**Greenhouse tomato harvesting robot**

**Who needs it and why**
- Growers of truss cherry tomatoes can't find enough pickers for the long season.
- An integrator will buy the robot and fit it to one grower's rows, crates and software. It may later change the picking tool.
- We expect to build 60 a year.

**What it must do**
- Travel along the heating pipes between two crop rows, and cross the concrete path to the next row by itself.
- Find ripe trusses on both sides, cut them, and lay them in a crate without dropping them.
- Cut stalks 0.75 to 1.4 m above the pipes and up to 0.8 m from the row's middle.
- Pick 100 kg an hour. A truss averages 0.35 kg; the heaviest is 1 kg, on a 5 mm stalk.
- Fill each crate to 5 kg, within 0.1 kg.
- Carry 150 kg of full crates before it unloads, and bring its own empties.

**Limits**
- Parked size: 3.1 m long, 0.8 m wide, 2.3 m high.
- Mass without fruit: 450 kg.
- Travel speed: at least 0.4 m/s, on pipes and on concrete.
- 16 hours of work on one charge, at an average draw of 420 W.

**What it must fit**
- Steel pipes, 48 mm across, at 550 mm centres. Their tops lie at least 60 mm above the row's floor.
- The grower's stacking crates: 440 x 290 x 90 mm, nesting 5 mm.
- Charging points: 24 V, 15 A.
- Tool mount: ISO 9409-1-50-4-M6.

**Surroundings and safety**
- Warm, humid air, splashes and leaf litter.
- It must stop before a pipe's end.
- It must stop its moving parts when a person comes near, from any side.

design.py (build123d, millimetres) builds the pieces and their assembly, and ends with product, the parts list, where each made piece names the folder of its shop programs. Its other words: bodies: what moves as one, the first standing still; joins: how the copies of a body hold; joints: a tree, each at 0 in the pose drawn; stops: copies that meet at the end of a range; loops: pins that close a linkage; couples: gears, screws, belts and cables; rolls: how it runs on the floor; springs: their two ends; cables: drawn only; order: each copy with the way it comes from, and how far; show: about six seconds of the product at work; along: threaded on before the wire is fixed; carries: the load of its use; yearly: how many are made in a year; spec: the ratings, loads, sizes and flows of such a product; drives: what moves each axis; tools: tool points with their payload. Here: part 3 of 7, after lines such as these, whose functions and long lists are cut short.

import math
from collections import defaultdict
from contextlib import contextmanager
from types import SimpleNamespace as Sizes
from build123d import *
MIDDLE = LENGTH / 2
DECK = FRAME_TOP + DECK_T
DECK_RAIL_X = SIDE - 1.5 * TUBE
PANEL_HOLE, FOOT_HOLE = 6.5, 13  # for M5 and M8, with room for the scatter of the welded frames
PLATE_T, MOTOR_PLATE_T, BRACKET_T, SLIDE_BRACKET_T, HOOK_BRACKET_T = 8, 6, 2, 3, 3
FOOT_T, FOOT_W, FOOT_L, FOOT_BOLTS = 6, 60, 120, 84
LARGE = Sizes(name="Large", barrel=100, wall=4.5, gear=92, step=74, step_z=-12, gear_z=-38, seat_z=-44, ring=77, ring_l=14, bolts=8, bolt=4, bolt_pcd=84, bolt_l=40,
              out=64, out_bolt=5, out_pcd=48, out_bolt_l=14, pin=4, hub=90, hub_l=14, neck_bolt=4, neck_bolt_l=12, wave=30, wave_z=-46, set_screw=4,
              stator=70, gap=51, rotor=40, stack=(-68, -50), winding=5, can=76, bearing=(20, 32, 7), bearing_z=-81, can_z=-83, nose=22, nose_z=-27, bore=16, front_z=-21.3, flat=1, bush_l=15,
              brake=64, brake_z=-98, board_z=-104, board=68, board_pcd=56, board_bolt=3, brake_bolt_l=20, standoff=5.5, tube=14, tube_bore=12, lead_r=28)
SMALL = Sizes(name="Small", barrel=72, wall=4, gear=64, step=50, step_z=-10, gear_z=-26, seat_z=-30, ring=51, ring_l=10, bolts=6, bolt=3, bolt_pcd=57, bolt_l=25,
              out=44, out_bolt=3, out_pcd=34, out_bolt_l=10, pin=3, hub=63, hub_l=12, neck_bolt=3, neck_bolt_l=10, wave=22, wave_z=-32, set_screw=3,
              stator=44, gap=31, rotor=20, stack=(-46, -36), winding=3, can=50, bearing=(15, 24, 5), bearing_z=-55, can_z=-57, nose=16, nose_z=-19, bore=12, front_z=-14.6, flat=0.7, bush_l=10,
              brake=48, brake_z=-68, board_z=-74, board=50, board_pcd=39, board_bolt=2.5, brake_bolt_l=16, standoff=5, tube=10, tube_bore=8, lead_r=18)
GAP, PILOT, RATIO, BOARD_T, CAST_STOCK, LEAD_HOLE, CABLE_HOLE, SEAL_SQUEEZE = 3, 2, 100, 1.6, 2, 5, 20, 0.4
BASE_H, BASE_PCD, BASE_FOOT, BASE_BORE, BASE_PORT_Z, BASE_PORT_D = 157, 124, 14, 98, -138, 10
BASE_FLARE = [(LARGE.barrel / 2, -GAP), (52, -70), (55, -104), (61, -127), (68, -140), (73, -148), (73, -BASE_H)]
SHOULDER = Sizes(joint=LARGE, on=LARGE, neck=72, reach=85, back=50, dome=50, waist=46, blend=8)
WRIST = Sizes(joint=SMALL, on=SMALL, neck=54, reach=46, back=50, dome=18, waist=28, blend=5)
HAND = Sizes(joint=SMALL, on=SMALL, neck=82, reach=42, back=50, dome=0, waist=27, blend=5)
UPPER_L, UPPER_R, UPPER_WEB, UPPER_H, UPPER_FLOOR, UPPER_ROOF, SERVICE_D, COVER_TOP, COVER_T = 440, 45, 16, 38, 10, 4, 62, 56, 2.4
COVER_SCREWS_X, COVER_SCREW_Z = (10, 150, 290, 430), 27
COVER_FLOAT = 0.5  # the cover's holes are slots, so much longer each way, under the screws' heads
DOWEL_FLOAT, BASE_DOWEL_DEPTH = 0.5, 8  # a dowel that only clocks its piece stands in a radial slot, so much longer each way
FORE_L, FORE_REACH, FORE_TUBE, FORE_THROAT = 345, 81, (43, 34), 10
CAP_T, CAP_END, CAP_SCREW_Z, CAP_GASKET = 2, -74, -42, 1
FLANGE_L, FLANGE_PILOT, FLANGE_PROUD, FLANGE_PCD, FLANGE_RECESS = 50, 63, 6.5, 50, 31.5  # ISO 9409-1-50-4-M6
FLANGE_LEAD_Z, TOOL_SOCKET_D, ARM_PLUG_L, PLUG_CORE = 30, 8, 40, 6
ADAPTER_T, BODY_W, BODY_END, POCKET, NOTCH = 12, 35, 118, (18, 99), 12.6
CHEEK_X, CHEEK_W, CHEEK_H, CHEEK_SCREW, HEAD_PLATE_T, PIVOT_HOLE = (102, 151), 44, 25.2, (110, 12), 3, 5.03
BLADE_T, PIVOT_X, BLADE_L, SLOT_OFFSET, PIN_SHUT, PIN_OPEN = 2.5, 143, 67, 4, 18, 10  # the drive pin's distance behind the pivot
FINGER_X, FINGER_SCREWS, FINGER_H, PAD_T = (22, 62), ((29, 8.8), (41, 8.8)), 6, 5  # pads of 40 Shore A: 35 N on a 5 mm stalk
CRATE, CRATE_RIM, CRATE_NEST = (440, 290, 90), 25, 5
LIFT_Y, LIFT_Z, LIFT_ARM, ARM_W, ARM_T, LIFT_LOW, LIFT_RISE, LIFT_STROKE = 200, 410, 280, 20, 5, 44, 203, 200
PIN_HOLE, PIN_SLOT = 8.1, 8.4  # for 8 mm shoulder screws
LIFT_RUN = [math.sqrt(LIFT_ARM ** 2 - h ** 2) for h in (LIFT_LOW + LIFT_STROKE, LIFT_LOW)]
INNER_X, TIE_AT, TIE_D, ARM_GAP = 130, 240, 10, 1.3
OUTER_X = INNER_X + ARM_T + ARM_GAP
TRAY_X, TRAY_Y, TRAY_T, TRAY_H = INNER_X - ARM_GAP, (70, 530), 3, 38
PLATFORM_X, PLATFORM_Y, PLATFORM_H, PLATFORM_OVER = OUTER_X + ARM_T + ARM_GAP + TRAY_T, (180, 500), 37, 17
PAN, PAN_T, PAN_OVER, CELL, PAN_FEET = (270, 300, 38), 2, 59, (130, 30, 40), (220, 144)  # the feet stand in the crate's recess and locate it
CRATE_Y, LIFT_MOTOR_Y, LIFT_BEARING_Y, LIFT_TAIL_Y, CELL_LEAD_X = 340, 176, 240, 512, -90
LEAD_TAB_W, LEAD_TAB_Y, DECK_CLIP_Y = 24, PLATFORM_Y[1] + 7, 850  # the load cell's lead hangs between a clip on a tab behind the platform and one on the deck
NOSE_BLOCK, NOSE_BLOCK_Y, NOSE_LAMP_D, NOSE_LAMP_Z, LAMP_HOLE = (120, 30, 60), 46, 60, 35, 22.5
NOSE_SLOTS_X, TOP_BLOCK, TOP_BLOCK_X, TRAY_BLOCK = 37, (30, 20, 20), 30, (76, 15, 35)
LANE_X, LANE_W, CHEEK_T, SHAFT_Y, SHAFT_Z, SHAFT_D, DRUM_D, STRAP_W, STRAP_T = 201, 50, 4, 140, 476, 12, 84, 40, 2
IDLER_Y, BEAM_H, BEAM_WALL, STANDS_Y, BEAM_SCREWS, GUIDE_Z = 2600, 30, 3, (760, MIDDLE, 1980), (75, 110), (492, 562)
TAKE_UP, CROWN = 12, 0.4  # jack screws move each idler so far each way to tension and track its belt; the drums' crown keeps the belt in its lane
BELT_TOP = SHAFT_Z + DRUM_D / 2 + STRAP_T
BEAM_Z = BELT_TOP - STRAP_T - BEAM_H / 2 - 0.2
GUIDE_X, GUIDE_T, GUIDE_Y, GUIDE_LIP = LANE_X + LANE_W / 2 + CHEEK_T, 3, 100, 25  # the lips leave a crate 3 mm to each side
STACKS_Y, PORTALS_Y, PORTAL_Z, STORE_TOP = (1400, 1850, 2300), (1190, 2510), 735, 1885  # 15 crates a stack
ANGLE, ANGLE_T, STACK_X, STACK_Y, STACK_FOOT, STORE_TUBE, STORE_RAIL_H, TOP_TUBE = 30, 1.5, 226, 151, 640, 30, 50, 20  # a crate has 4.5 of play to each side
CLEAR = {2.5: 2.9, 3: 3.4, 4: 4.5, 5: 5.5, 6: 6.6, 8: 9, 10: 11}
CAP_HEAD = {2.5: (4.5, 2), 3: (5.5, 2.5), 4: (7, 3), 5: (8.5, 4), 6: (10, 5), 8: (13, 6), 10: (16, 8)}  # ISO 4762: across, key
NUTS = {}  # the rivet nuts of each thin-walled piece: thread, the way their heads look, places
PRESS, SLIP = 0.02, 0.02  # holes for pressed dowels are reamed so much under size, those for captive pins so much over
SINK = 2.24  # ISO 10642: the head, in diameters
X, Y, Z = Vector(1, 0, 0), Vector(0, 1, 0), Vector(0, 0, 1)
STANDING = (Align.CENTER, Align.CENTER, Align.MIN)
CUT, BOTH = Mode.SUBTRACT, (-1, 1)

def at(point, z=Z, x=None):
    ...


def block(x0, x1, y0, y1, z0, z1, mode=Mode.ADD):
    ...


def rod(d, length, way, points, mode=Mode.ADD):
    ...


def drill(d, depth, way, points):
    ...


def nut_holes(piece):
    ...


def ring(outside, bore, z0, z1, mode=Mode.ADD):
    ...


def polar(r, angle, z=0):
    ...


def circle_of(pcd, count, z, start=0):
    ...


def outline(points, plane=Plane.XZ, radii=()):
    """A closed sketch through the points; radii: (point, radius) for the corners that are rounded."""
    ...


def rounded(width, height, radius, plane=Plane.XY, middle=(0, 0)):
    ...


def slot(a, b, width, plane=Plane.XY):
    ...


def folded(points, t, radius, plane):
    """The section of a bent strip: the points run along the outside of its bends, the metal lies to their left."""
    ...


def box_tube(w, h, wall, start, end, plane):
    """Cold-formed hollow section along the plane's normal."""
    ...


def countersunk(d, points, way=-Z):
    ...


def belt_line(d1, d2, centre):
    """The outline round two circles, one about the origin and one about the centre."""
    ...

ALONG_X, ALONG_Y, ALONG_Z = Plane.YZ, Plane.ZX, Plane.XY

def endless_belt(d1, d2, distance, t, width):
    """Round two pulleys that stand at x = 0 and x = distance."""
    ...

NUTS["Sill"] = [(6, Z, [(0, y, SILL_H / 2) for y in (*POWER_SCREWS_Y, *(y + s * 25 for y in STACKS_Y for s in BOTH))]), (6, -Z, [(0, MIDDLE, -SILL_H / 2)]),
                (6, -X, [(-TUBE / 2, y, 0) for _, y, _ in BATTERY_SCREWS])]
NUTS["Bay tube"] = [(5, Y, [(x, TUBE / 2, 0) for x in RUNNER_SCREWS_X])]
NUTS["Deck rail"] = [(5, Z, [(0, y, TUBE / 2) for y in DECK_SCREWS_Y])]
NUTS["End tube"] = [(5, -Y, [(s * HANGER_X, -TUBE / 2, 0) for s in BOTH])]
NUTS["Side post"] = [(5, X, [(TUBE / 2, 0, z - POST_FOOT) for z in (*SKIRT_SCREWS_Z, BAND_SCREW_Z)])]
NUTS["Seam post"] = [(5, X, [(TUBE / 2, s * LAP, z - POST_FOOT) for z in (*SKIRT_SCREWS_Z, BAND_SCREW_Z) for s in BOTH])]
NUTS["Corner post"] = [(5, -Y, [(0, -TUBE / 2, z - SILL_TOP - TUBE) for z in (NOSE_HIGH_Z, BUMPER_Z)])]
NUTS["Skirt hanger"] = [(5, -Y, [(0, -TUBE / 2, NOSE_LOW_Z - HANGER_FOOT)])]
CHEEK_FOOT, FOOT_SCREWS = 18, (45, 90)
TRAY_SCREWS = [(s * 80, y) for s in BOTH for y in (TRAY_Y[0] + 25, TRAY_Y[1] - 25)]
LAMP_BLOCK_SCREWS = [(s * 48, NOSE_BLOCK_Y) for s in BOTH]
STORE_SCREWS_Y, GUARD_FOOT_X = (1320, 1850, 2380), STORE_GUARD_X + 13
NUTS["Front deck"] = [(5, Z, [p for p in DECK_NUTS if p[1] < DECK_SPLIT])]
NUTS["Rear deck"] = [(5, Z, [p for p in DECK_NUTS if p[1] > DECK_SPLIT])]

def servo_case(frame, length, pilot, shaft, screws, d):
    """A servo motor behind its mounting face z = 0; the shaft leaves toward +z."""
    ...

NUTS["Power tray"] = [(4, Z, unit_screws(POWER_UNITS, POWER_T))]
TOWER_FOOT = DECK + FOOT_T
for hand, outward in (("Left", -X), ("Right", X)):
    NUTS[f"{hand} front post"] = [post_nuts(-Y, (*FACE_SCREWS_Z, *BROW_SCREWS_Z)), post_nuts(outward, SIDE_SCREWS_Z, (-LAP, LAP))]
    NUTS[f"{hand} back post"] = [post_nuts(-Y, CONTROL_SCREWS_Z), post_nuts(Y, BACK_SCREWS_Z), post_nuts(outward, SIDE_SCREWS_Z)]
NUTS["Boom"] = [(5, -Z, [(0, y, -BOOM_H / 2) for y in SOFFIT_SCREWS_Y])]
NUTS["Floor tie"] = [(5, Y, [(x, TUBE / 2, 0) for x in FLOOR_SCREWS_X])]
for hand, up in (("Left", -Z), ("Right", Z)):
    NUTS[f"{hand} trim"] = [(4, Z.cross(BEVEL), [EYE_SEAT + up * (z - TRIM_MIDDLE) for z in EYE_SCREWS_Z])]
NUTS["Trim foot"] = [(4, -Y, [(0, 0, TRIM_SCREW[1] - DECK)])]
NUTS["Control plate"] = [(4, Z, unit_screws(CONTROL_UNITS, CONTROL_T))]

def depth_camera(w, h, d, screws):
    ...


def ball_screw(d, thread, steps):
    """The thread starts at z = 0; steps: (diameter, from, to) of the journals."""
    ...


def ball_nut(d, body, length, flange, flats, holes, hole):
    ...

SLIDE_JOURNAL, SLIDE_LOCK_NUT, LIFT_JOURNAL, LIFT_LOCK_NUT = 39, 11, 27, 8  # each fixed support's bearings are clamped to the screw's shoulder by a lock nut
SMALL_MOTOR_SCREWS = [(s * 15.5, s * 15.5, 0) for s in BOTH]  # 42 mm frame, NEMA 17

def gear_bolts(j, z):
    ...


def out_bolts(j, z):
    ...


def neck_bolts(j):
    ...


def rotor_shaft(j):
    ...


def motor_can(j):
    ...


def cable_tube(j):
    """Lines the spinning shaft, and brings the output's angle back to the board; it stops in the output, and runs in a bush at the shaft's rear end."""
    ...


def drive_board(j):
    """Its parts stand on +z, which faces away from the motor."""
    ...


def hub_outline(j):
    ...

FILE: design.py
def hub_bore(j):
    return [(j.out / 2 + 0.4, 0), (j.out / 2, 0.4), (j.out / 2, PILOT), (j.tube_bore / 2 + 5, PILOT), (j.tube_bore / 2 + 5, j.hub_l)]


def hub_seat(j):
    return j.hub_l - j.out_bolt - 1


def hub(j):
    """Carries the next link's neck on the reducer's output."""
    with BuildPart() as part:
        revolve(outline([*hub_outline(j), *hub_bore(j)[::-1]]), Axis.Z)
        drill(CLEAR[j.out_bolt], j.hub_l, Z, out_bolts(j, 0))
        drill(CAP_HEAD[j.out_bolt][0] + 1, j.hub_l, Z, out_bolts(j, hub_seat(j)))
        drill(j.pin, j.hub_l, Z, [polar(j.out_pcd / 2, 0)])
        for angle in neck_bolts(j):
            drill(j.neck_bolt, j.neck_bolt_l, -polar(1, angle), [polar(j.hub / 2, angle, j.hub_l / 2)])
    return part.part


def make_large_rotor_shaft():
    return rotor_shaft(LARGE)


def make_small_rotor_shaft():
    return rotor_shaft(SMALL)


def make_large_motor_can():
    return motor_can(LARGE)


def make_small_motor_can():
    return motor_can(SMALL)


def make_large_cable_tube():
    return cable_tube(LARGE)


def make_small_cable_tube():
    return cable_tube(SMALL)


def make_large_drive_board():
    return drive_board(LARGE)


def make_small_drive_board():
    return drive_board(SMALL)


def make_large_hub():
    return hub(LARGE)


def make_small_hub():
    return hub(SMALL)


# ================================================================ arm castings
def barrel(j, reach, back, dome, stock=0):
    """Half section of a joint's barrel: its mouth toward +z, its back domed or open."""
    r, mouth = j.barrel / 2, reach - GAP + stock
    if not dome:
        return outline([(0, -back - stock), (r, -back - stock), (r, mouth), (0, mouth)])
    return domed([(r, dome - back), (r, mouth), (0, mouth), (0, -back)])


def barrel_room(j, reach, back, dome, prints=0):
    """Half section of the cored room, with the ledge that the cartridge is screwed to."""
    r, seat, bore, ledge = j.barrel / 2 - j.wall, reach + j.seat_z, j.gear / 2 - CAST_STOCK, j.ring / 2 - 1.5
    front = [(r, seat - j.ring_l - j.wall * 1.5), (ledge, seat - j.ring_l), (ledge, seat + 1), (bore, seat + 3), (bore, reach + prints), (0, reach + prints)]
    radii = [(front[0], 3), (front[3], 2.5)]
    if not dome:
        return outline([(0, -back - prints), (r, -back - prints), *front], radii=radii)
    return domed([(r, dome - back), *front, (0, j.wall - back)], radii)


def domed(points, radii=()):
    """Closes a half section with a quarter ellipse, from its last point on the axis to its first."""
    (r, z), low = points[0], points[-1][1]
    with BuildSketch(Plane.XZ) as sketch:
        with BuildLine():
            Polyline(*points)
            if math.isclose(r, z - low):
                CenterArc((0, z), r, 270, 90)
            else:
                Bezier((0, low), (r, low), (r, z), weights=[1, math.sqrt(0.5), 1])
        make_face()
        for corner, radius in radii:
            fillet(sketch.vertices().sort_by_distance(corner)[0], radius)
    return sketch.sketch


def cartridge_seat(j, reach, x=0):
    seat = reach + j.seat_z
    drill(j.gear, reach - seat, Z, [(x, 0, seat)])
    drill(j.ring, j.ring_l + j.wall * 1.5, -Z, [(x, 0, seat)])
    with Locations(Pos(x, 0, reach - GAP - 0.5)):
        Cone(j.gear / 2, j.gear / 2 + 0.5, 0.5, align=STANDING, mode=CUT)
    drill(j.bolt, 3 * j.bolt - 1, -Z, [p + X * x for p in gear_bolts(j, seat)])


def neck_screws(j, plane):
    """Where each countersunk screw of a neck lies, and the way it faces; the plane is the output face."""
    return [(plane.from_local_coords(polar(j.barrel / 2 - 0.2, a, j.hub_l / 2)), plane.from_local_coords(polar(1, a)) - plane.origin) for a in neck_bolts(j)]


def neck_seat(j, plane):
    drill(j.hub, j.hub_l, plane.z_dir, [plane.origin])
    with Locations(plane):
        Cone(j.hub / 2 + 0.5, j.hub / 2, 0.5, align=STANDING, mode=CUT)
    for point, way in neck_screws(j, plane):
        drill(CLEAR[j.neck_bolt], 8, -way, [point + way])
        with Locations(at(point + way, -way)):
            Cone(SINK * j.neck_bolt / 2 + 1, 0, SINK * j.neck_bolt / 2 + 1, align=STANDING, mode=CUT)


def neck_face(link):
    return Plane((link.neck, 0, 0), x_dir=Z, z_dir=-X)


def egg(centre, way, inward, outward, half):
    """A section of a bend: two half ellipses that meet on the link's middle line."""
    turns = [k * math.pi / 8 for k in range(9)]
    halves = [[centre + way * (math.sin(t) * reach) + Y * (s * half * math.cos(t)) for t in turns] for s, reach in ((1, outward), (-1, -inward))]
    return Wire([Edge.make_spline(points, [way * (reach * math.pi / 8), way * (-reach * math.pi / 8)], parameters=list(range(9)), scale=False) for points, reach in zip(halves, (outward, -inward))])


def bend_sections(mouth, big, small, throat):
    """From a barrel of radius big along z, round a ball, into a neck of radius small along x."""
    pole = Vector(big + throat, 0, small + throat)
    corner = math.atan2(pole.Z, pole.X)
    rows = []
    for k in range(11):
        angle = k * math.pi / 20
        way, share = Vector(-math.cos(angle), 0, -math.sin(angle)), (max(angle - corner, 0) / (math.pi / 2 - corner)) ** 1.6
        r = big + (small - big) * share * share * (3 - 2 * share)
        middle = pole.X / -way.X if angle < corner else pole.Z / -way.Z
        far = (pole.X + r) / -way.X if angle < corner else (pole.Z + r) / -way.Z
        if (pole + way * far).X < 0 and (pole + way * far).Z < 0:
            far = math.sqrt(pole.dot(way) ** 2 - pole.dot(pole) + r * r) - pole.dot(way)
        rows.append((pole + way * middle, way, middle - throat, far - middle, r))
    return [*straight_sections(rows[0], (Z * mouth, -X, big, big, big), 5)[::-1], *rows]


def straight_sections(start, end, count, both=False):
    """On from a bend's last section; they fan out gently from its throat, and close in again if another bend follows."""
    (in0, out0), (in1, out1) = [(centre - way * inward, centre + way * outward) for centre, way, inward, outward, _ in (start, end)]
    rows = []
    for f in (k / count for k in range(1, count + (not both))):
        eased = f - 0.85 * math.sin(2 * math.pi * f) / (2 * math.pi) if both else f * (0.15 + 0.85 * f)
        inner, outer = in0 + (in1 - in0) * eased, out0 + (out1 - out0) * f
        reach = (outer - inner).length / 2
        rows.append(((inner + outer) / 2, (outer - inner).normalized(), reach, reach, start[4] + (end[4] - start[4]) * (f + eased) / 2))
    return rows


def knuckle_skin(link, stock=0):
    """A barrel along z on a neck along x: a flowing bend if the barrel's dome is as deep as the neck's radius, else a blended tee."""
    r, collar = link.on.barrel / 2, link.neck - link.on.hub_l
    with BuildPart() as part:
        if link.dome == r:
            rows = bend_sections(link.reach - GAP + stock, r, r, link.blend)
            rows += straight_sections(rows[-1], (X * (link.neck + stock), -Z, r, r, r), 3)
            add(Solid.make_loft([egg(*row) for row in rows]))
        else:
            revolve(barrel(link.joint, link.reach, link.back, link.dome, stock), Axis.Z)
            revolve(outline([(0, 0), (0, link.waist), (max(collar, r + 12), r), (link.neck + stock, r), (link.neck + stock, 0)], Plane.XY), Axis.X)
            fillet(part.edges().filter_by(GeomType.BSPLINE), link.blend)
    return part.part


def knuckle_room(link, prints=0):
    j, on = link.joint, link.on
    bore = on.hub / 2 - CAST_STOCK
    with BuildPart() as part:
        revolve(outline([(0, 0), (0, link.waist - on.wall - 1), (link.neck - on.hub_l, bore), (link.neck + prints, bore), (link.neck + prints, 0)], Plane.XY), Axis.X)
        drill(j.barrel - 1, link.reach + 30, Z, [(0, 0, link.reach + j.seat_z - j.ring_l - 2)])  # the ledge runs all round
        revolve(barrel_room(j, link.reach, link.back, link.dome, prints), Axis.Z)
    return part.part


def knuckle(link):
    skin, room = knuckle_skin(link), knuckle_room(link)
    with BuildPart() as part:
        add(skin)
        add(room, mode=CUT)
        cartridge_seat(link.joint, link.reach)
        neck_seat(link.on, neck_face(link))
        if not link.dome:
            for s in BOTH:
                drill(3, 8, -s * Y, [(0, s * (link.joint.barrel / 2 + 1), CAP_SCREW_Z)])
    return part.part


def make_shoulder():
    return knuckle(SHOULDER)


def make_wrist_housing():
    return knuckle(WRIST)


def make_hand_housing():
    return knuckle(HAND)


def forearm_skin(stock=0):
    elbow = bend_sections(SHOULDER.reach - GAP + stock, LARGE.barrel / 2, FORE_TUBE[0], SHOULDER.blend)
    wrist = [(Vector(FORE_L - c.X, 0, c.Z), Vector(-w.X, 0, w.Z), *rest) for c, w, *rest in bend_sections(FORE_REACH - GAP + stock, SMALL.barrel / 2, FORE_TUBE[1], FORE_THROAT)[::-1]]
    tube = straight_sections(elbow[-1], wrist[0], 16, both=True)
    with BuildPart() as part:
        add(Solid.make_loft([egg(*row) for row in (*elbow, *tube, *wrist)]))
    return part.part


def forearm_room(prints=0):
    elbow, wrist = barrel_room(LARGE, SHOULDER.reach, SHOULDER.back, SHOULDER.dome, prints), barrel_room(SMALL, FORE_REACH, SMALL.barrel / 2, SMALL.barrel / 2, prints)
    with BuildPart() as part:
        revolve(outline([(0, 0), (0, FORE_TUBE[0] - 2), (FORE_L, FORE_TUBE[1] - 6), (FORE_L, 0)], Plane.XY), Axis.X)
        drill(LARGE.barrel - 1, SHOULDER.reach, Z, [(0, 0, SHOULDER.reach + LARGE.seat_z - LARGE.ring_l - 2)])  # the ledge runs all round
        revolve(elbow, Axis.Z)
        revolve(Pos(FORE_L) * wrist, Axis((FORE_L, 0, 0), Z))
    return part.part


def make_forearm():
    skin, room = forearm_skin(), forearm_room()
    with BuildPart() as part:
        add(skin)
        add(room, mode=CUT)
        cartridge_seat(LARGE, SHOULDER.reach)
        cartridge_seat(SMALL, FORE_REACH, FORE_L)
    return part.part


def base_bolts(z):
    return circle_of(BASE_PCD, 4, z, 45)


def base_skin(stock=0):
    (r0, top), (r1, foot) = BASE_FLARE[0], BASE_FLARE[-1]
    with BuildPart() as part:
        with BuildSketch(Plane.XZ):
            with BuildLine():
                Spline(*BASE_FLARE[:-2], tangents=[(0.03, -1), (0.75, -1)])
                Polyline(BASE_FLARE[-3], (r1 + 0.8 * stock, BASE_FLARE[-2][1] - 1.3 * stock), (r1 + stock, foot - stock), (0, foot - stock), (0, top + stock), (r0 - stock / 30, top + stock), *([(r0, top)] if stock else []))
            make_face()
        revolve(axis=Axis.Z)
        with Locations(*base_bolts(BASE_FOOT - BASE_H)):  # scallops for the foot's screws
            Cone(8, 9.4, 70, align=STANDING, mode=CUT)
    return part.part


def base_room(prints=0):
    j = LARGE
    ledge, bore = j.ring / 2 - 1.5, j.gear / 2 - CAST_STOCK
    with BuildPart() as part:
        revolve(outline([(0, prints), (bore, prints), (bore, j.seat_z + 3), (ledge, j.seat_z + 1), (ledge, j.seat_z - j.ring_l), (46.5, j.seat_z - j.ring_l - 9), (48.5, -100),
                         (BASE_BORE / 2, -BASE_H - prints), (0, -BASE_H - prints)], radii=[((bore, j.seat_z + 3), 2.5), ((46.5, j.seat_z - j.ring_l - 9), 4)]), Axis.Z)
    return part.part


def dowel_slot(pcd, angle, z):
    return slot(*(polar(pcd / 2 + s * DOWEL_FLOAT, angle) for s in BOTH), 6 + SLIP, Plane.XY.offset(z))


BASE_SLOT = dowel_slot(BASE_PCD, 270, -BASE_H)


def make_arm_base():
    skin, room = base_skin(), base_room()
    with BuildPart() as part:
        add(skin)
        add(room, mode=CUT)
        cartridge_seat(LARGE, 0)
        drill(CLEAR[8], BASE_FOOT, Z, base_bolts(-BASE_H))
        drill(6 + SLIP, BASE_DOWEL_DEPTH, Z, [polar(BASE_PCD / 2, 90, -BASE_H)])
        extrude(BASE_SLOT, BASE_DOWEL_DEPTH, dir=Z, mode=CUT)
        drill(BASE_PORT_D, 40, X, [(40, 0, BASE_PORT_Z)])  # the arm's cable
    return part.part

UPPER_ENDS, UPPER_INNER = ((0, 0), (UPPER_L, 0)), UPPER_R - COVER_T - 0.3


def upper_arm_skin(stock=0):
    with BuildPart() as part:
        extrude(slot(*UPPER_ENDS, 2 * UPPER_R + stock / 14, Plane.XY.offset(-stock)), UPPER_WEB + stock, taper=2)
        for x, _ in UPPER_ENDS:
            flare = outline([(x, -stock), (x + LARGE.barrel / 2 + stock / 20, -stock), (x + LARGE.barrel / 2 - 0.2, 4), (x + UPPER_R - 2, UPPER_WEB - 1), (x, UPPER_WEB - 1)])
            revolve(flare, Axis((x, 0, 0), Z))
        extrude(slot(*UPPER_ENDS, 2 * UPPER_INNER, Plane.XY.offset(UPPER_WEB)), UPPER_H - UPPER_WEB, taper=1.2)
    return part.part


def service_holes(prints=0):
    """Over each joint's screws; the core stands on them."""
    high = UPPER_ROOF + 1 + prints
    with BuildPart() as part:
        with Locations(*[(x, y, UPPER_H - UPPER_ROOF - 1) for x, y in UPPER_ENDS]):
            Cone(SERVICE_D / 2, SERVICE_D / 2 - high * math.tan(math.radians(1.5)), high, align=STANDING)
    return part.part


def upper_arm_room(prints=0):
    top, holes = UPPER_H - UPPER_ROOF, service_holes(prints)
    with BuildPart() as part:
        extrude(slot(*UPPER_ENDS, 2 * UPPER_INNER - 9, Plane.XY.offset(top)), UPPER_FLOOR - top, taper=2)
        fillet(part.faces().filter_by(Plane.XY).edges(), 3)
        extrude(rounded(UPPER_L - 90, 2 * UPPER_INNER - 20, 12, Plane.XY.offset(UPPER_FLOOR), (UPPER_L / 2, 0)), -4.5, taper=30)
        fillet(part.faces().sort_by(Axis.Z)[0].edges(), 3)
        add(holes)
    return part.part


def make_service_plug():
    r = SERVICE_D / 2
    with BuildPart() as part:
        revolve(outline([(0, 2), (r + 3, 2), (r + 3, 0), (r, 0), (r, -UPPER_ROOF), (r + 0.8, -UPPER_ROOF), (r - 1, -UPPER_ROOF - 2), (r - 3, -UPPER_ROOF - 2), (r - 3, 0), (0, 0)]), Axis.Z)
    return part.part


def make_upper_arm():
    """A closed box, for the twist that the offset forearm puts into it."""
    skin, room = upper_arm_skin(), upper_arm_room(1)
    with BuildPart() as part:
        add(skin)
        add(room, mode=CUT)
        for x in (0, UPPER_L):
            drill(LARGE.out, PILOT, Z, [(x, 0, 0)])
            drill(CABLE_HOLE, UPPER_WEB, Z, [(x, 0, 0)])
            drill(CLEAR[5], UPPER_WEB, Z, [p + X * x for p in out_bolts(LARGE, 0)])
            drill(10, UPPER_WEB, Z, [p + X * x for p in out_bolts(LARGE, UPPER_FLOOR - 2)])
            drill(LARGE.pin, UPPER_WEB, Z, [polar(LARGE.out_pcd / 2, 0) + X * x])
        for s in BOTH:
            drill(3, 12, -s * Y, [(x, s * UPPER_R, COVER_SCREW_Z) for x in COVER_SCREWS_X])
    return part.part


def make_arm_cover():
    with BuildPart() as part:
        for wall, mode in ((0, Mode.ADD), (COVER_T, CUT)):
            with BuildPart(mode=mode) as shell:
                extrude(slot((0, 0), (UPPER_L, 0), 2 * (UPPER_R - wall), Plane.XY.offset(UPPER_WEB + 0.3)), COVER_TOP - UPPER_WEB - 0.3 - wall)
                chamfer(shell.edges().group_by(Axis.Z)[-1], 14 - 0.6 * wall)
                fillet([e for level in shell.edges().filter_by(lambda e: abs((e @ 0).Z - (e @ 1).Z) < 1e-6).group_by(Axis.Z)[-2:] for e in level], 12 - wall)
        for s in BOTH:
            for x in COVER_SCREWS_X:
                extrude(slot((x - COVER_FLOAT, COVER_SCREW_Z), (x + COVER_FLOAT, COVER_SCREW_Z), CLEAR[3], Plane.XZ.offset(-s * UPPER_R)), 6, dir=-s * Y, mode=CUT)
    return part.part


def make_hand_cover():
    r = SMALL.barrel / 2 + 0.4
    with BuildPart() as part:
        revolve(outline([(0, CAP_END), (r + CAP_T, CAP_END), (r + CAP_T, 12), (r, 12), (r, -HAND.back - CAP_GASKET), (r - 3, -HAND.back - CAP_GASKET), (r - 3, CAP_END + CAP_T), (0, CAP_END + CAP_T)],
                        radii=[((r + CAP_T, CAP_END), 12), ((r - 3, CAP_END + CAP_T), 8)]), Axis.Z)
        extrude(outline([(-14, 14), (-14, -36), (10, -36), (45, -46), (45, 14)], radii=[((-14, -36), 14)]), 45, both=True, mode=CUT)
        drill(CLEAR[3], 90, Y, [(0, -45, CAP_SCREW_Z)])
    return part.part


FLANGE_OUTLINE = [(SMALL.barrel / 2 - 0.5, 0), (SMALL.barrel / 2, 0.5), (SMALL.barrel / 2, 18), (34, 20), (34, FLANGE_L - FLANGE_PROUD - 1), (33, FLANGE_L - FLANGE_PROUD),
                  (FLANGE_PILOT / 2 - 0.01, FLANGE_L - FLANGE_PROUD), (FLANGE_PILOT / 2 - 0.01, FLANGE_L - 1), (FLANGE_PILOT / 2 - 1, FLANGE_L)]
FLANGE_BORE = [(SMALL.hub / 2 + 0.5, 0), (SMALL.hub / 2, 0.5), (SMALL.hub / 2, SMALL.hub_l), (29, SMALL.hub_l), (29, FLANGE_L - 14), (FLANGE_RECESS / 2, FLANGE_L - 14), (FLANGE_RECESS / 2, FLANGE_L)]


def make_tool_flange():
    with BuildPart() as part:
        revolve(outline([*FLANGE_OUTLINE, *FLANGE_BORE[::-1]]), Axis.Z)
        neck_seat(SMALL, Plane.XY)
        drill(6, 14, -Z, circle_of(FLANGE_PCD, 4, FLANGE_L, 45))
        drill(6 - PRESS, 8, -Z, [polar(FLANGE_PCD / 2, 180, FLANGE_L)])
        drill(TOOL_SOCKET_D, 10, X, [(26, 0, FLANGE_LEAD_Z)])  # the tool's socket
    return part.part


def make_tool_socket():
    """The flange's outside is z = 0."""
    with BuildPart() as part:
        revolve(outline([(0, -8), (TOOL_SOCKET_D / 2 + 0.02, -8), (TOOL_SOCKET_D / 2 + 0.02, 0), (5, 0), (5, 3), (3, 3), (3, -3), (0, -3)]), Axis.Z)
    return part.part


def make_tool_plug():
    with BuildPart() as part:
        revolve(outline([(0, -2.5), (3.01, -2.5), (3.01, 3), (4.8, 3), (4.8, 12), (3, 18), (0, 18)]), Axis.Z)
    return part.part


# ================================================================ cutter
ADAPTER_OUTLINE = [(FLANGE_RECESS / 2 - 0.5, -5), (FLANGE_RECESS / 2 - 0.02, -4.5), (FLANGE_RECESS / 2 - 0.02, 0), (FLANGE_PILOT / 2 - 0.5, 0), (FLANGE_PILOT / 2, 0.5),
                   (FLANGE_PILOT / 2, ADAPTER_T - 1), (FLANGE_PILOT / 2 - 1, ADAPTER_T)]
ADAPTER_SCREWS, ADAPTER_SINKS, TOOL_TURN = [(0, s * 9, 0) for s in BOTH], (10.5, 8), -45
ACTUATOR, ACTUATOR_SCREWS_X, WRIST_EYE_X = (72, 24), (32, 84), (30, 50)
ACTUATOR_X = POCKET[0] + 7
CLEVIS_X = PIVOT_X - PIN_OPEN - 20
ADAPTER_SLOT = dowel_slot(FLANGE_PCD, 180, 0)


def make_tool_adapter():
    with BuildPart() as part:
        revolve(outline([(0, -5), *ADAPTER_OUTLINE, (0, ADAPTER_T)]), Axis.Z)
        drill(CLEAR[6], ADAPTER_T, Z, circle_of(FLANGE_PCD, 4, 0, 45))
        drill(ADAPTER_SINKS[0], ADAPTER_T, Z, circle_of(FLANGE_PCD, 4, ADAPTER_T - 6.5, 45))
        extrude(ADAPTER_SLOT, ADAPTER_T, dir=Z, mode=CUT)
        drill(CLEAR[4], ADAPTER_T + 5, Z, [polar(y, 90 + TOOL_TURN, -5) for _, y, _ in ADAPTER_SCREWS])
        drill(ADAPTER_SINKS[1], 11, Z, [polar(y, 90 + TOOL_TURN, -5) for _, y, _ in ADAPTER_SCREWS])
    return part.part


BODY_POCKET = rounded(POCKET[1] - POCKET[0], ACTUATOR[1] + 1, 5.5, Plane.XY.offset(-ACTUATOR[1] / 2), (sum(POCKET) / 2, 0))
BODY_WINDOW = slot((34, 0), (84, 0), 8, Plane.XZ)


def make_tool_body():
    half = BODY_W / 2
    with BuildPart() as part:
        block(ADAPTER_T, BODY_END, -half, half, -half, half)
        extrude(BODY_POCKET, BODY_W, mode=CUT)
        block(POCKET[1] - 1, BODY_END, -NOTCH / 2, NOTCH / 2, -NOTCH / 2, half, CUT)
        extrude(BODY_WINDOW, BODY_W, mode=CUT)
        drill(4, 10, X, [Vector(p) + X * ADAPTER_T for p in ADAPTER_SCREWS])
        for k in BOTH:
            drill(4, 13, -k * Z, [(CHEEK_SCREW[0], s * CHEEK_SCREW[1], k * half) for s in BOTH])
        drill(CLEAR[3], half, Z, [(x, 0, -half) for x in ACTUATOR_SCREWS_X])
        drill(3, 6, -Y, [(x, half, 0) for x in WRIST_EYE_X])
    return part.part


def make_tool_actuator():
    length, w = ACTUATOR
    with BuildPart() as part:
        extrude(rounded(length, w, 5, Plane.XY.offset(-w / 2), (ACTUATOR_X + length / 2, 0)), w)
        drill(6.1, 40, -X, [(ACTUATOR_X + length, 0, 0)])
        drill(3, 6, Z, [(x, 0, -w / 2) for x in ACTUATOR_SCREWS_X])
    return part.part


def make_push_rod():
    with BuildPart() as part:
        rod(6, 46, -X, [(CLEVIS_X, 0, 0)])
        rod(4, 6, X, [(CLEVIS_X, 0, 0)])
    return part.part


CLEVIS_L, CLEVIS_W, CLEVIS_FORK, CLEVIS_GAP = 24, 12, 6.3, 2 * BLADE_T + 0.5


def make_clevis():
    with BuildPart() as part:
        half = CLEVIS_W / 2
        block(0, CLEVIS_L, -half, half, -half, half)
        block(CLEVIS_FORK, CLEVIS_L, -half, half, -CLEVIS_GAP / 2, CLEVIS_GAP / 2, CUT)
        drill(4, CLEVIS_FORK, X, [(0, 0, 0)])
        drill(4 + SLIP, CLEVIS_W, Z, [(20, 0, -half)])
    return part.part


CHEEK_FACE, CHEEK_STEP, CLEVIS_ROOM_Z = BLADE_T + 0.7, BODY_END + 0.4, CLEVIS_W / 2 + 0.4  # a wave washer under each cheek presses the blades together
CLEVIS_ROOM = rounded(28, NOTCH, 3.5, middle=(PIVOT_X - 17.8, 0))


def make_cheek():
    """The upper half of the head; the lower one is the same, turned over."""
    x0, x1 = CHEEK_X
    with BuildPart() as part:
        block(x0, x1, -CHEEK_W / 2, CHEEK_W / 2, CHEEK_FACE, CHEEK_H)
        block(x0, CHEEK_STEP, -CHEEK_W / 2, CHEEK_W / 2, 0, BODY_W / 2, CUT)
        extrude(CLEVIS_ROOM, CLEVIS_ROOM_Z, mode=CUT)
        drill(CLEAR[4], CHEEK_H, Z, [(CHEEK_SCREW[0], s * CHEEK_SCREW[1], 0) for s in BOTH])
        drill(5 + SLIP, CHEEK_H, Z, [(PIVOT_X, 0, 0)])
    return part.part


def make_head_plate():
    x0, x1 = CHEEK_X
    with BuildPart() as part:
        extrude(rounded(x1 - x0 + 2, CHEEK_W, 4, middle=((x0 + x1) / 2 + 1, 0)), HEAD_PLATE_T)
        drill(CLEAR[4], HEAD_PLATE_T, Z, [(CHEEK_SCREW[0], s * CHEEK_SCREW[1], 0) for s in BOTH])
    return part.part


SLOT_WAY = polar(1, math.degrees(math.asin(SLOT_OFFSET / PIN_SHUT)))
SLOT_ENDS = [Vector(-PIN_SHUT, 0, 0) + SLOT_WAY * s for s in (-0.5, PIN_SHUT - PIN_OPEN + 1)]
EDGE_Y, EDGE_FROM, EDGE_ANGLE = -1, 14, 30
RELIEF_X, RELIEF_Y, RELIEF_R = (11.2, 16), 3.6, 2.2  # the bevel runs out in it
BLADE = [(-23, -5.5), (3, -7), (10, -3), (RELIEF_X[0], EDGE_Y), (RELIEF_X[0], RELIEF_Y), (RELIEF_X[1], RELIEF_Y), (RELIEF_X[1], EDGE_Y), (BLADE_L - 4, EDGE_Y), (BLADE_L, 4.5), (BLADE_L, 8), (48, 12.5), (10, 12.5),
         (0, 7.5), (-12, 7.5), (-23, 4.5)]


def blade_blank():
    """Drawn shut, about its pivot; its flat side is z = 0."""
    with BuildPart() as part:
        extrude(outline(BLADE, Plane.XY, [((x, RELIEF_Y), RELIEF_R) for x in RELIEF_X]), BLADE_T)
        extrude(slot(*SLOT_ENDS, 4.2), BLADE_T, mode=CUT)
        drill(PIVOT_HOLE, BLADE_T, Z, [(0, 0, 0)])
        drill(CLEAR[3], BLADE_T, Z, FINGER_SCREWS)
    return part.part


def make_blade():
    blank = blade_blank()
    with BuildPart() as part:
        add(blank)
        run = BLADE_T / math.tan(math.radians(EDGE_ANGLE))
        extrude(outline([(EDGE_Y, 0), (EDGE_Y + run, BLADE_T), (EDGE_Y, BLADE_T)], Plane.YZ.offset(EDGE_FROM - 0.5)), BLADE_L, mode=CUT)
    return part.part


def make_clamp_finger():
    with BuildPart() as part:
        extrude(outline([(FINGER_X[0], PAD_T), (FINGER_X[1], PAD_T), (FINGER_X[1], 8), (48, 12.5), (FINGER_X[0], 12.5)], Plane.XY), FINGER_H)
        drill(3, FINGER_H, Z, FINGER_SCREWS)
    return part.part


def make_finger_shim():
    with BuildPart() as part:
        block(FINGER_X[0], 48, PAD_T, 12.5, 0, BLADE_T)
        drill(CLEAR[3], BLADE_T, Z, FINGER_SCREWS)
    return part.part


def make_clamp_pad():
    with BuildPart() as part:
        block(*FINGER_X, 0, PAD_T, 0.5, FINGER_H - 0.5)
    return part.part


WRIST_EYE, WRIST_EYE_BACK, WRIST_EYE_TILT = (42, 42, 23), (30, 0, 72), 22  # it looks down over the head, and keeps the stalk in view until it stands in the jaws
WRIST_EYE_PLANE = Plane(WRIST_EYE_BACK, x_dir=Y, z_dir=X.rotate(Axis.Y, WRIST_EYE_TILT))


def make_wrist_camera_bracket():
    """A plate on the body's side, and a flange across it behind the camera."""
    half, t, eye = BODY_W / 2, BRACKET_T, WRIST_EYE_PLANE
    behind = [(p.X, p.Z) for p in (eye.from_local_coords((0, up, -back)) for up, back in ((-26, 6), (15, 6), (15, 20), (-15, 20)))]
    with BuildPart() as part:
        extrude(outline([*behind, (5, 40), (16, 26), (22, -7), (WRIST_EYE_X[1] + 7, -7), (WRIST_EYE_X[1] + 7, 7), (32, 26)], Plane.XZ.offset(-half)), t, dir=Y)
        extrude(folded([(half + t, -10), (half + t, 0), (-16, 0)], t, t, Plane(eye.origin, x_dir=Y, z_dir=-eye.y_dir)), 15, both=True)
        drill(CLEAR[3], t, Y, [(x, half, 0) for x in WRIST_EYE_X])
        drill(CLEAR[3], t, -eye.z_dir, [eye.origin + Y * (s * 9) for s in BOTH])
    return part.part


def make_wrist_camera():
    return depth_camera(*WRIST_EYE, 18)


def cable_strap(d):
    with BuildPart() as part:
        ring(d + 3, d, -2.5, 2.5)
        block(d / 2 + 0.2, d / 2 + 6, -4, 4, -4, 4)
    return part.part


# ================================================================ crate and scissor lift
def make_crate():
    w, d, h = CRATE
    with BuildPart() as part:
        extrude(rounded(w - 34, d - 34, 14), h, taper=-3)
        extrude(rounded(w, d, 16, Plane.XY.offset(h - CRATE_RIM)), CRATE_RIM)
        extrude(rounded(w + 10, d + 10, 16, Plane.XY.offset(h - CRATE_RIM + 4)) - rounded(w - 10, d - 10, 12, Plane.XY.offset(h - CRATE_RIM + 4)), CRATE_RIM - 9, mode=CUT)
        with Locations((0, 0, h / 2 + 4)):
            with GridLocations(64, d - 22, 6, 2):
                Box(3, 14, h - 14)
        extrude(rounded(w - 38, d - 38, 12, Plane.XY.offset(5)), h, taper=-3, mode=CUT)
        extrude(rounded(w - 200, d - 120, 12), 3, mode=CUT)
        with Locations((0, 0, h - CRATE_NEST - 5)), GridLocations(w - 44, d - 90, 2, 2):  # ledges for the next crate
            Box(22, 30, 10)
    return part.part


TRAY_BLOCK_SCREWS = [(s * 19, y) for s in BOTH for y in (LIFT_BEARING_Y - 8, LIFT_TAIL_Y + 8)]
TRAY_MOTOR_SCREWS = [(s * 24, LIFT_MOTOR_Y + 24) for s in BOTH]
LIFT_AXIS = LIFT_Z - DECK


def make_lift_tray():
    with BuildPart() as part:
        extrude(folded([(-TRAY_X, TRAY_H), (-TRAY_X, 0), (TRAY_X, 0), (TRAY_X, TRAY_H)], TRAY_T, TRAY_T, Plane.XZ.offset(-TRAY_Y[0])), TRAY_Y[0] - TRAY_Y[1])
        block(-TRAY_X, TRAY_X, TRAY_Y[0], LIFT_Y - 18, 0, TRAY_H, CUT)
        block(-100, 100, TRAY_Y[0], LIFT_Y, 0, TRAY_T)
        drill(PIN_HOLE, 2 * TRAY_X, X, [(-TRAY_X, LIFT_Y, LIFT_AXIS)])
        extrude(slot((LIFT_Y + LIFT_RUN[0], LIFT_AXIS), (LIFT_Y + LIFT_RUN[1], LIFT_AXIS), PIN_SLOT, Plane.YZ), TRAY_X, both=True, mode=CUT)
        drill(CLEAR[5], TRAY_T, Z, [*TRAY_SCREWS, *TRAY_BLOCK_SCREWS, *TRAY_MOTOR_SCREWS])
    return part.part


def make_scissor_arm():
    with BuildPart() as part:
        extrude(slot((0, 0), (LIFT_ARM, 0), ARM_W), ARM_T)
        drill(PIN_HOLE, ARM_T, Z, [(k * LIFT_ARM / 2, 0, 0) for k in range(3)])
    return part.part


def make_inner_tie():
    with BuildPart() as part:
        rod(TIE_D, 2 * INNER_X, Z, [(0, 0, -INNER_X)])
    return part.part


def make_outer_tie():
    with BuildPart() as part:
        rod(TIE_D, 2 * OUTER_X, Z, [(0, 0, -OUTER_X)])
    return part.part


FOOT_PIN_L, FOOT_PIN_SEAT = 20, (17, 6.4, 3)  # each pin's narrow shoulder seats on a hardened washer: across, bore, thick
LIFT_NUT_SCREWS, LIFT_NUT_D, BAR_X, BAR_W, BAR_T = [(s * 16, 0, 0) for s in BOTH], 24, OUTER_X + ARM_T + 0.7 - FOOT_PIN_L - FOOT_PIN_SEAT[2], 30, 20


def make_drive_bar():
    """The screw's axis is z."""
    with BuildPart() as part:
        block(-BAR_X, BAR_X, -BAR_W / 2, BAR_W / 2, -BAR_T / 2, BAR_T / 2)
        drill(LIFT_NUT_D, BAR_T, Z, [(0, 0, -BAR_T / 2)])
        drill(4, 15, Z, [Vector(p) - Z * (BAR_T / 2) for p in LIFT_NUT_SCREWS])
        for s in BOTH:
            drill(6, 16, -s * X, [(s * BAR_X, 0, 0)])
    return part.part


def make_lift_screw():
    thread = LIFT_TAIL_Y - LIFT_BEARING_Y - 1
    return ball_screw(12, thread, [(8, -LIFT_JOURNAL, 0), (6, -LIFT_JOURNAL - 16, -LIFT_JOURNAL), (8, thread, thread + 17)])


def make_lift_nut():
    return ball_nut(12, LIFT_NUT_D, 40, 40, 30, LIFT_NUT_SCREWS, CLEAR[4])


def make_lift_support():
    foot = LIFT_AXIS - TRAY_T
    with BuildPart() as part:
        block(-26, 26, 2, foot, 0, 16)
        block(-13, 13, -13, 2, 0, 16)
        drill(12.4, 16, Z, [(0, 0, 0)])
        drill(CLEAR[5], foot, -Y, [(s * 19, foot, 8) for s in BOTH])
    return part.part


def make_lift_motor_bracket():
    foot = LIFT_AXIS - TRAY_T
    with BuildPart() as part:
        extrude(folded([(32, foot), (0, foot), (0, -21)], BRACKET_T, BRACKET_T, Plane.XZ), 32, both=True)
        drill(22.2, BRACKET_T, X, [(0, 0, 0)])
        drill(CLEAR[3], BRACKET_T, X, [(0, y, z) for y, z, _ in SMALL_MOTOR_SCREWS])
        drill(CLEAR[5], BRACKET_T, -Z, [(y - LIFT_MOTOR_Y, x, foot) for x, y in TRAY_MOTOR_SCREWS])
    return part.part


def make_lift_motor():
    return servo_case(42, 100, 22, 8, SMALL_MOTOR_SCREWS, 3)


CELL_SCREWS = (52, 37)


def make_platform():
    """The origin lies on its fixed pins."""
    y0, y1, top, low = PLATFORM_Y[0] - LIFT_Y, PLATFORM_Y[1] - LIFT_Y, PLATFORM_OVER, PLATFORM_OVER - PLATFORM_H
    with BuildPart() as part:
        extrude(folded([(PLATFORM_X, low + 8), (PLATFORM_X, top), (-PLATFORM_X, top), (-PLATFORM_X, low + 8)], TRAY_T, TRAY_T, Plane.XZ.offset(-y0 - 7)), y0 + 7 - y1)
        extrude(folded([(y0 + 20, top), (y0, top), (y0, low)], TRAY_T, TRAY_T, Plane.YZ), PLATFORM_X - 7, both=True)
        tab = LEAD_TAB_Y - LIFT_Y
        extrude(folded([(tab, low + 8), (tab, top), (y1 - 20, top)], TRAY_T, TRAY_T, Plane.YZ.offset(CELL_LEAD_X)), LEAD_TAB_W / 2, both=True)
        drill(PIN_HOLE, 2 * PLATFORM_X, X, [(-PLATFORM_X, 0, 0)])
        extrude(slot((LIFT_RUN[0] - 2, 0), (LIFT_RUN[1] + 2, 0), PIN_SLOT, Plane.YZ), PLATFORM_X, both=True, mode=CUT)
        drill(CLEAR[6], TRAY_T, -Z, [(-x, CRATE_Y - LIFT_Y, top) for x in CELL_SCREWS])
    return part.part


def make_load_cell():
    length, w, h = CELL
    with BuildPart() as part:
        block(-length / 2, length / 2, -w / 2, w / 2, 6, h - 6)
        block(-length / 2, -25, -w / 2, w / 2, 0, 6)
        block(25, length / 2, -w / 2, w / 2, h - 6, h)
        extrude(slot((-10, h / 2), (10, h / 2), 20, Plane.XZ), w, both=True, mode=CUT)
        drill(6, 14, Z, [(-x, 0, 0) for x in CELL_SCREWS])
        drill(4, 14, -Z, [(x, 0, h) for x in CELL_SCREWS])
    return part.part


FENCE_W, FENCE_H, FENCE_PITCH, FENCE_SCREWS = 200, 52, 34, (-51, 51)  # lowered, it stands 7 over the belts


def make_weighing_pan():
    """The crate stands on z = 0."""
    w, d, h = PAN
    with BuildPart() as part:
        extrude(folded([(w / 2, -h), (w / 2, 0), (-w / 2, 0), (-w / 2, -h)], PAN_T, PAN_T, Plane.XZ), d / 2 - 5, both=True)
        extrude(folded([(d / 2, -h), (d / 2, 0), (-d / 2, 0), (-d / 2, -h)], PAN_T, PAN_T, Plane.YZ), w / 2 - 5, both=True)
        drill(CLEAR[4], PAN_T, -Z, [(x, 0, 0) for x in CELL_SCREWS])
        drill(CLEAR[4], PAN_T, Y, [(x, -d / 2, -h / 2) for x in FENCE_SCREWS])
        block(CELL_LEAD_X - 12, CELL_LEAD_X + 12, d / 2 - PAN_T, d / 2, -h, 10 - h, CUT)  # keeps the pan off the load cell's lead
    return part.part


def make_crate_fence():
    with BuildPart() as part:
        extrude(rounded(FENCE_W, FENCE_H, 3), PAN_T)
        for k in range(6):
            extrude(slot(((k - 2.5) * FENCE_PITCH, -14), ((k - 2.5) * FENCE_PITCH, 14), 5), PAN_T, mode=CUT)
    return part.part


def make_lamp_block():
    w, d, h = NOSE_BLOCK
    with BuildPart() as part:
        block(-w / 2, w / 2, -d / 2, d / 2, 0, h)
        drill(LAMP_HOLE, d, Y, [(0, -d / 2, NOSE_LAMP_Z)])
        drill(CLEAR[5], h, Z, [(x, 0, 0) for x, _ in LAMP_BLOCK_SCREWS])
        drill(10, h / 2, -Z, [(x, 0, h) for x, _ in LAMP_BLOCK_SCREWS])
        drill(5, 15, -Z, [(TOP_BLOCK_X, 0, h)])
        for s in BOTH:
            extrude(nose_slot(s), -3, mode=CUT)
    return part.part


def nose_slot(side):
    return slot(*((side * NOSE_SLOTS_X, NOSE_LAMP_Z + s * 15) for s in BOTH), 5, Plane.XZ.offset(NOSE_BLOCK[1] / 2))


def drilled_block(size, offset):
    """Stands under one screw, so far from its middle."""
    w, d, h = size
    with BuildPart() as part:
        block(offset - w / 2, offset + w / 2, -d / 2, d / 2, 0, h)
        drill(CLEAR[5], h, Z, [(0, 0, 0)])
    return part.part


def make_top_block():
    return drilled_block(TOP_BLOCK, 6)


def make_tray_block():
    return drilled_block(TRAY_BLOCK, 4)


def make_lamp_bezel():
    d, r = NOSE_BLOCK[1], NOSE_LAMP_D / 2
    with BuildPart() as part:
        revolve(outline([(0, -d - 7), (11, -d - 7), (11, 0), (r, 0), (r, 14), (r - 5, 14), (r - 5, 10), (0, 10)]), Axis.Z)
    return part.part


def make_lamp_lens():
    with BuildPart() as part:
        revolve(outline([(0, 10), (NOSE_LAMP_D / 2 - 5, 10), (NOSE_LAMP_D / 2 - 5, 14), (NOSE_LAMP_D / 4, 16), (0, 16.5)]), Axis.Z)
    return part.part


# ================================================================ conveyor
BEAM_Y = (SHAFT_Y + DRUM_D / 2 + TAKE_UP + 5, IDLER_Y - DRUM_D / 2 - TAKE_UP - 5)
BEAM_ENDS_Y = [*(SHAFT_Y + a for a in BEAM_SCREWS), *(IDLER_Y - a for a in BEAM_SCREWS)]
BUSH_D, BUSH_L, BUSH_FLANGE, GEARBOX_SCREWS = 18, 8, (24, 3), [(s * 14, -26) for s in BOTH]
SHAFT_HOLE, BEARING_SCREWS, AXLE_END_D, JACK_X, JACK_RUN = 16, 48, 10, LANE_W / 2 + 2.5, 20  # flange bearing KFL001; the idlers' axles
NUTS["Conveyor beam"] = [(5, s * X, [(s * LANE_W / 2, y - MIDDLE, 0) for y in ys]) for s, ys in ((-1, BEAM_ENDS_Y), (1, (*BEAM_ENDS_Y, *STANDS_Y)))]
UPRIGHT_H = BEAM_Z + BEAM_H / 2 - 2 - DECK


def foot_angle(side):
    points = [(0, UPRIGHT_H), (0, 0), (side * (CHEEK_T + CHEEK_FOOT + 7), 0)]
    return folded(points[::side], CHEEK_T, CHEEK_T + 1, Plane.XZ)


def conveyor_cheek(side):
    """Its face to the belt is x = 0, the shaft is at y = 0, and its foot points to the side given."""
    with BuildPart() as part:
        extrude(Pos(0, -24, 0) * foot_angle(side), 24 + BEAM_SCREWS[1] + 12, dir=Y)
        drill(CLEAR[5], CHEEK_T, side * X, [(0, y, BEAM_Z - DECK) for y in BEAM_SCREWS])
        drill(PANEL_HOLE, CHEEK_T, Z, [(side * (CHEEK_T + CHEEK_FOOT), y, 0) for y in FOOT_SCREWS])
    return part.part


BEARING_HOLES = [(0, 0, SHAFT_Z - DECK + s * BEARING_SCREWS / 2) for s in BOTH]


def drive_cheek(side):
    """The shaft passes clear: it runs in the gearbox on one inner cheek, and in a self-aligning bearing on the other."""
    cheek = conveyor_cheek(side)
    with BuildPart() as part:
        add(cheek)
        drill(SHAFT_HOLE, CHEEK_T, side * X, [(0, 0, SHAFT_Z - DECK)])
        if side > 0:
            drill(CLEAR[4], CHEEK_T, X, [(0, y, SHAFT_Z - DECK + z - 28) for y, z in GEARBOX_SCREWS])
        else:
            drill(CLEAR[6], CHEEK_T, -X, BEARING_HOLES)
            countersunk(6, BEARING_HOLES, -X)
    return part.part


def tail_cheek(side):
    """A jack screw in the idler's axle bears on the end of its slot."""
    cheek = conveyor_cheek(side)
    with BuildPart() as part:
        add(cheek)
        extrude(rounded(4 * JACK_RUN, AXLE_END_D + 0.2, 2, Plane.YZ, (-JACK_RUN, SHAFT_Z - DECK)), side * CHEEK_T, mode=CUT)
    return part.part


def make_right_cheek():
    return drive_cheek(1)


def make_left_cheek():
    return drive_cheek(-1)


def make_right_tail_cheek():
    return tail_cheek(1)


def make_left_tail_cheek():
    return tail_cheek(-1)


def make_flange_bearing():
    """KFL001: its foot is z = 0, and its screws lie along x."""
    with BuildPart() as part:
        for s in BOTH:
            extrude(belt_line(36, 15, (s * BEARING_SCREWS / 2, 0)), 5.5)
        rod(36, 11.5, Z, [(0, 0, 0)])
        drill(18.1, 11.5, Z, [(0, 0, 0)])
        drill(7, 5.5, Z, [(s * BEARING_SCREWS / 2, 0, 0) for s in BOTH])
    return part.part


def make_flange_bearing_ring():
    with BuildPart() as part:
        ring(18, SHAFT_D, 1.5, 17.5)
        drill(4, 10, Y, [(0, 0, 14.5)])
    return part.part


def make_conveyor_stand():
    with BuildPart() as part:
        extrude(foot_angle(1), 25, both=True)
        drill(CLEAR[5], CHEEK_T, X, [(0, 0, BEAM_Z - DECK)])
        drill(CLEAR[5], CHEEK_T, Z, [(CHEEK_T + CHEEK_FOOT, 0, 0)])
    return part.part


def make_conveyor_beam():
    with BuildPart() as part:
        box_tube(BEAM_H, LANE_W, BEAM_WALL, BEAM_Y[0] - MIDDLE, BEAM_Y[1] - MIDDLE, ALONG_Y)
        nut_holes("Conveyor beam")
    return part.part


STOP_SCREWS_Y = (GUIDE_Y + 22, GUIDE_Y + 46)
GUIDE_L, GUIDE_H = IDLER_Y - 40 - GUIDE_Y, GUIDE_Z[1] - GUIDE_Z[0]
STOP_Z, STOP_H = GUIDE_Z[1] - 17, 34
RAMP_L, RAMP_T, RAMP_SCREWS_Y, STOP_PLATE_Y, LIP_SCREWS = 180, 2, [CRATE_Y + s * 60 for s in BOTH], CRATE_Y - CRATE[1] / 2 - 1, (17, 37)
SENSOR, SENSOR_Z, SENSOR_SCREWS = (32, 20, 12), BELT_TOP + 20, 25
SENSORS_Y = [y + CRATE[1] / 2 - 4 for y in (CRATE_Y, *STACKS_Y)]  # the belts creep, and stop as the ribs of a crate's rear wall reach the beam


def crate_guide(side):
    """An angle along z from its front end: its lip points to the crates along +x, and its web hangs along +y."""
    def holes(d, ys, z):
        drill(d, GUIDE_T, X, [(0, GUIDE_Z[1] - z, side * (GUIDE_Y - y)) for y in ys])

    with BuildPart() as part:
        extrude(outline([(0, 0), (GUIDE_LIP, 0), (GUIDE_LIP, GUIDE_T), (GUIDE_T, GUIDE_T), (GUIDE_T, GUIDE_H), (0, GUIDE_H)], Plane.XY), -side * GUIDE_L)
        holes(CLEAR[5], (*BEAM_ENDS_Y, *STANDS_Y), BEAM_Z)
        holes(CLEAR[4], (*STOP_SCREWS_Y, *RAMP_SCREWS_Y), STOP_Z)
        drill(CLEAR[4], GUIDE_T, Y, [(GUIDE_LIP - 11, 0, side * (GUIDE_Y - STOP_PLATE_Y + back)) for back in LIP_SCREWS])
        if side < 0:
            holes(10, SENSORS_Y, SENSOR_Z)
            holes(CLEAR[3], [y + s * SENSOR_SCREWS / 2 for y in SENSORS_Y for s in BOTH], SENSOR_Z)
    return part.part


def make_right_guide():
    return crate_guide(1)


def make_left_guide():
    return crate_guide(-1)


def make_crate_sensor():
    w, h, d = SENSOR
    with BuildPart() as part:
        extrude(rounded(w, h, 2), d)
        drill(8, 0.5, Z, [(0, 0, 0)])
        drill(3, 9, Z, [(s * SENSOR_SCREWS / 2, 0, 0) for s in BOTH])
    return part.part


def make_crate_stop():
    """It lies on the outside of the guide, and reaches across the belt."""
    with BuildPart() as part:
        extrude(folded([(-76, -7), (2 * GUIDE_T, -7), (2 * GUIDE_T, 56)], GUIDE_T, GUIDE_T, Plane.XY), STOP_H / 2, both=True)
        drill(CLEAR[4], GUIDE_T, X, [(GUIDE_T, y - GUIDE_Y, 0) for y in STOP_SCREWS_Y])
    return part.part


LIP_SCREW_X = GUIDE_X + GUIDE_T - GUIDE_LIP + 11


def make_stop_plate():
    """Stands on the guide's lip, before the crate on the lift; the crate's side is y = 0, and it has holes for both guides."""
    with BuildPart() as part:
        extrude(folded([(-48, 0), (0, 0), (0, 26)], RAMP_T, RAMP_T, Plane.YZ), 31, both=True)
        drill(CLEAR[4], RAMP_T, Z, [(s * 17, -back) for s in BOTH for back in LIP_SCREWS])
    return part.part


def make_crate_ramp():
    """Leads the crate in between the lips as the lift comes down; the guide's outer top edge is the y axis."""
    with BuildPart() as part:
        extrude(folded([(RAMP_T, -27), (RAMP_T, GUIDE_LIP + 4), (1 - GUIDE_LIP, 3)], RAMP_T, RAMP_T, Plane.XZ), RAMP_L / 2, both=True)
        drill(CLEAR[4], RAMP_T, X, [(0, y - CRATE_Y, STOP_Z - GUIDE_Z[1]) for y in RAMP_SCREWS_Y])
    return part.part


DRUM_W = LANE_W - 2 * BUSH_FLANGE[1] - 0.8
DRUM_HALF = [(DRUM_D / 2 - 1, -DRUM_W / 2), (DRUM_D / 2 - CROWN, 1 - CROWN - DRUM_W / 2), (DRUM_D / 2, -7)]
DRUM_OUTLINE = [*DRUM_HALF, *((r, -z) for r, z in DRUM_HALF[::-1])]
DRUM_BORE = [(SHAFT_D / 2 + 0.5, -DRUM_W / 2), (SHAFT_D / 2 + 0.01, 0.5 - DRUM_W / 2), (SHAFT_D / 2 + 0.01, DRUM_W / 2)]


def make_belt_drum():
    with BuildPart() as part:
        revolve(outline([*DRUM_OUTLINE, *DRUM_BORE[::-1]]), Axis.Z)
        drill(6, DRUM_D, X, [(0, 0, 0)])
        drill(8, DRUM_D, X, [(SHAFT_D / 2 + 14, 0, 0)])
    return part.part


IDLER_BORE = [(BUSH_D / 2 + 0.5, -DRUM_W / 2), (BUSH_D / 2, 0.5 - DRUM_W / 2), (BUSH_D / 2, DRUM_W / 2 - 0.5), (BUSH_D / 2 + 0.5, DRUM_W / 2)]


def make_idler_drum():
    with BuildPart() as part:
        revolve(outline([*DRUM_OUTLINE, *IDLER_BORE[::-1]]), Axis.Z)
    return part.part


CROSS_SHAFT_END = [(SHAFT_D / 2 - 1, GUIDE_X + 4), (SHAFT_D / 2, GUIDE_X + 3)]
IDLER_SHAFT_END = [(AXLE_END_D / 2 - 0.5, JACK_X + 6.5), (AXLE_END_D / 2, JACK_X + 6), (AXLE_END_D / 2, LANE_W / 2 - 0.2), (SHAFT_D / 2 - 0.3, LANE_W / 2 - 0.2), (SHAFT_D / 2, LANE_W / 2 - 0.5)]


def even_shaft(end):
    """end: the outline from the tip inward."""
    with BuildPart() as part:
        revolve(outline([(0, end[0][1]), *end, *((r, -z) for r, z in end[::-1]), (0, -end[0][1])]), Axis.Z)
    return part.part

def make_cross_shaft():
    return even_shaft(CROSS_SHAFT_END)


def make_idler_shaft():
    shaft = even_shaft(IDLER_SHAFT_END)
    with BuildPart() as part:
        add(shaft)
        drill(5, 2 * AXLE_END_D, X, [(-AXLE_END_D, 0, s * JACK_X) for s in BOTH])
    return part.part


def make_conveyor_belt():
    return endless_belt(DRUM_D + 0.04, DRUM_D + 0.04, IDLER_Y - SHAFT_Y, STRAP_T - 0.02, STRAP_W)


def make_conveyor_motor():
    """A worm box on the shaft along z, with its motor beside it; x points down."""
    with BuildPart() as part:
        extrude(rounded(84, 46, 8, middle=(21, 0)), 40)
        rod(40, 75, Z, [(42, 0, 40)])
        drill(20.1, 40, Z, [(0, 0, 0)])
        drill(4, 10, Z, [(28 - z, y, 0) for y, z in GEARBOX_SCREWS])
    return part.part


def make_conveyor_motor_hub():
    with BuildPart() as part:
        ring(20, SHAFT_D, 1.5, 40.5)
        ring(22, SHAFT_D, 40.5, 50)
        drill(5, 11, -X, [(0, 0, 45)])
    return part.part


# ================================================================ crate store
STORE_RAIL_Z = PORTAL_Z + STORE_TUBE
STORE_L = PORTALS_Y[1] - PORTALS_Y[0] + STORE_TUBE
STORE_MIDDLE = sum(PORTALS_Y) / 2


STORE_RAIL_TOP, LEG_L, LEG_SCREWS_Z, LEDGE_SCREWS_X = STORE_RAIL_Z + STORE_RAIL_H, STORE_RAIL_Z - TOWER_FOOT, (440, 700), (STACK_X + 13, STACK_X + 40)
PORTAL_L, TOP_RAIL_L = 2 * DECK_RAIL_X - STORE_TUBE, STACKS_Y[-1] - STACKS_Y[0] + 2 * STACK_Y + 2 * TOP_TUBE
STORE_GUARD_HALF, STORE_WALL_X, STORE_WALL_HALF = (PORTALS_Y[1] - PORTALS_Y[0] - FOOT_L) / 2 - 2, STACK_X + TOP_TUBE, TOP_RAIL_L / 2 + 5
STORE_SCREWS, LID_SCREWS = [y - STORE_MIDDLE for y in STORE_SCREWS_Y], [s * (STORE_L / 2 - 25) for s in BOTH]  # from the store's middle
NUTS["Store leg"] = [(5, Z, [(z - TOWER_FOOT - LEG_L / 2, 0, STORE_TUBE / 2) for z in LEG_SCREWS_Z])]
NUTS["Store rail"] = [(5, Z, [(y, STACK_X + STORE_TUBE / 2 - LEDGE_SCREWS_X[0], STORE_RAIL_H / 2) for y in (*STORE_SCREWS, *LID_SCREWS)])]
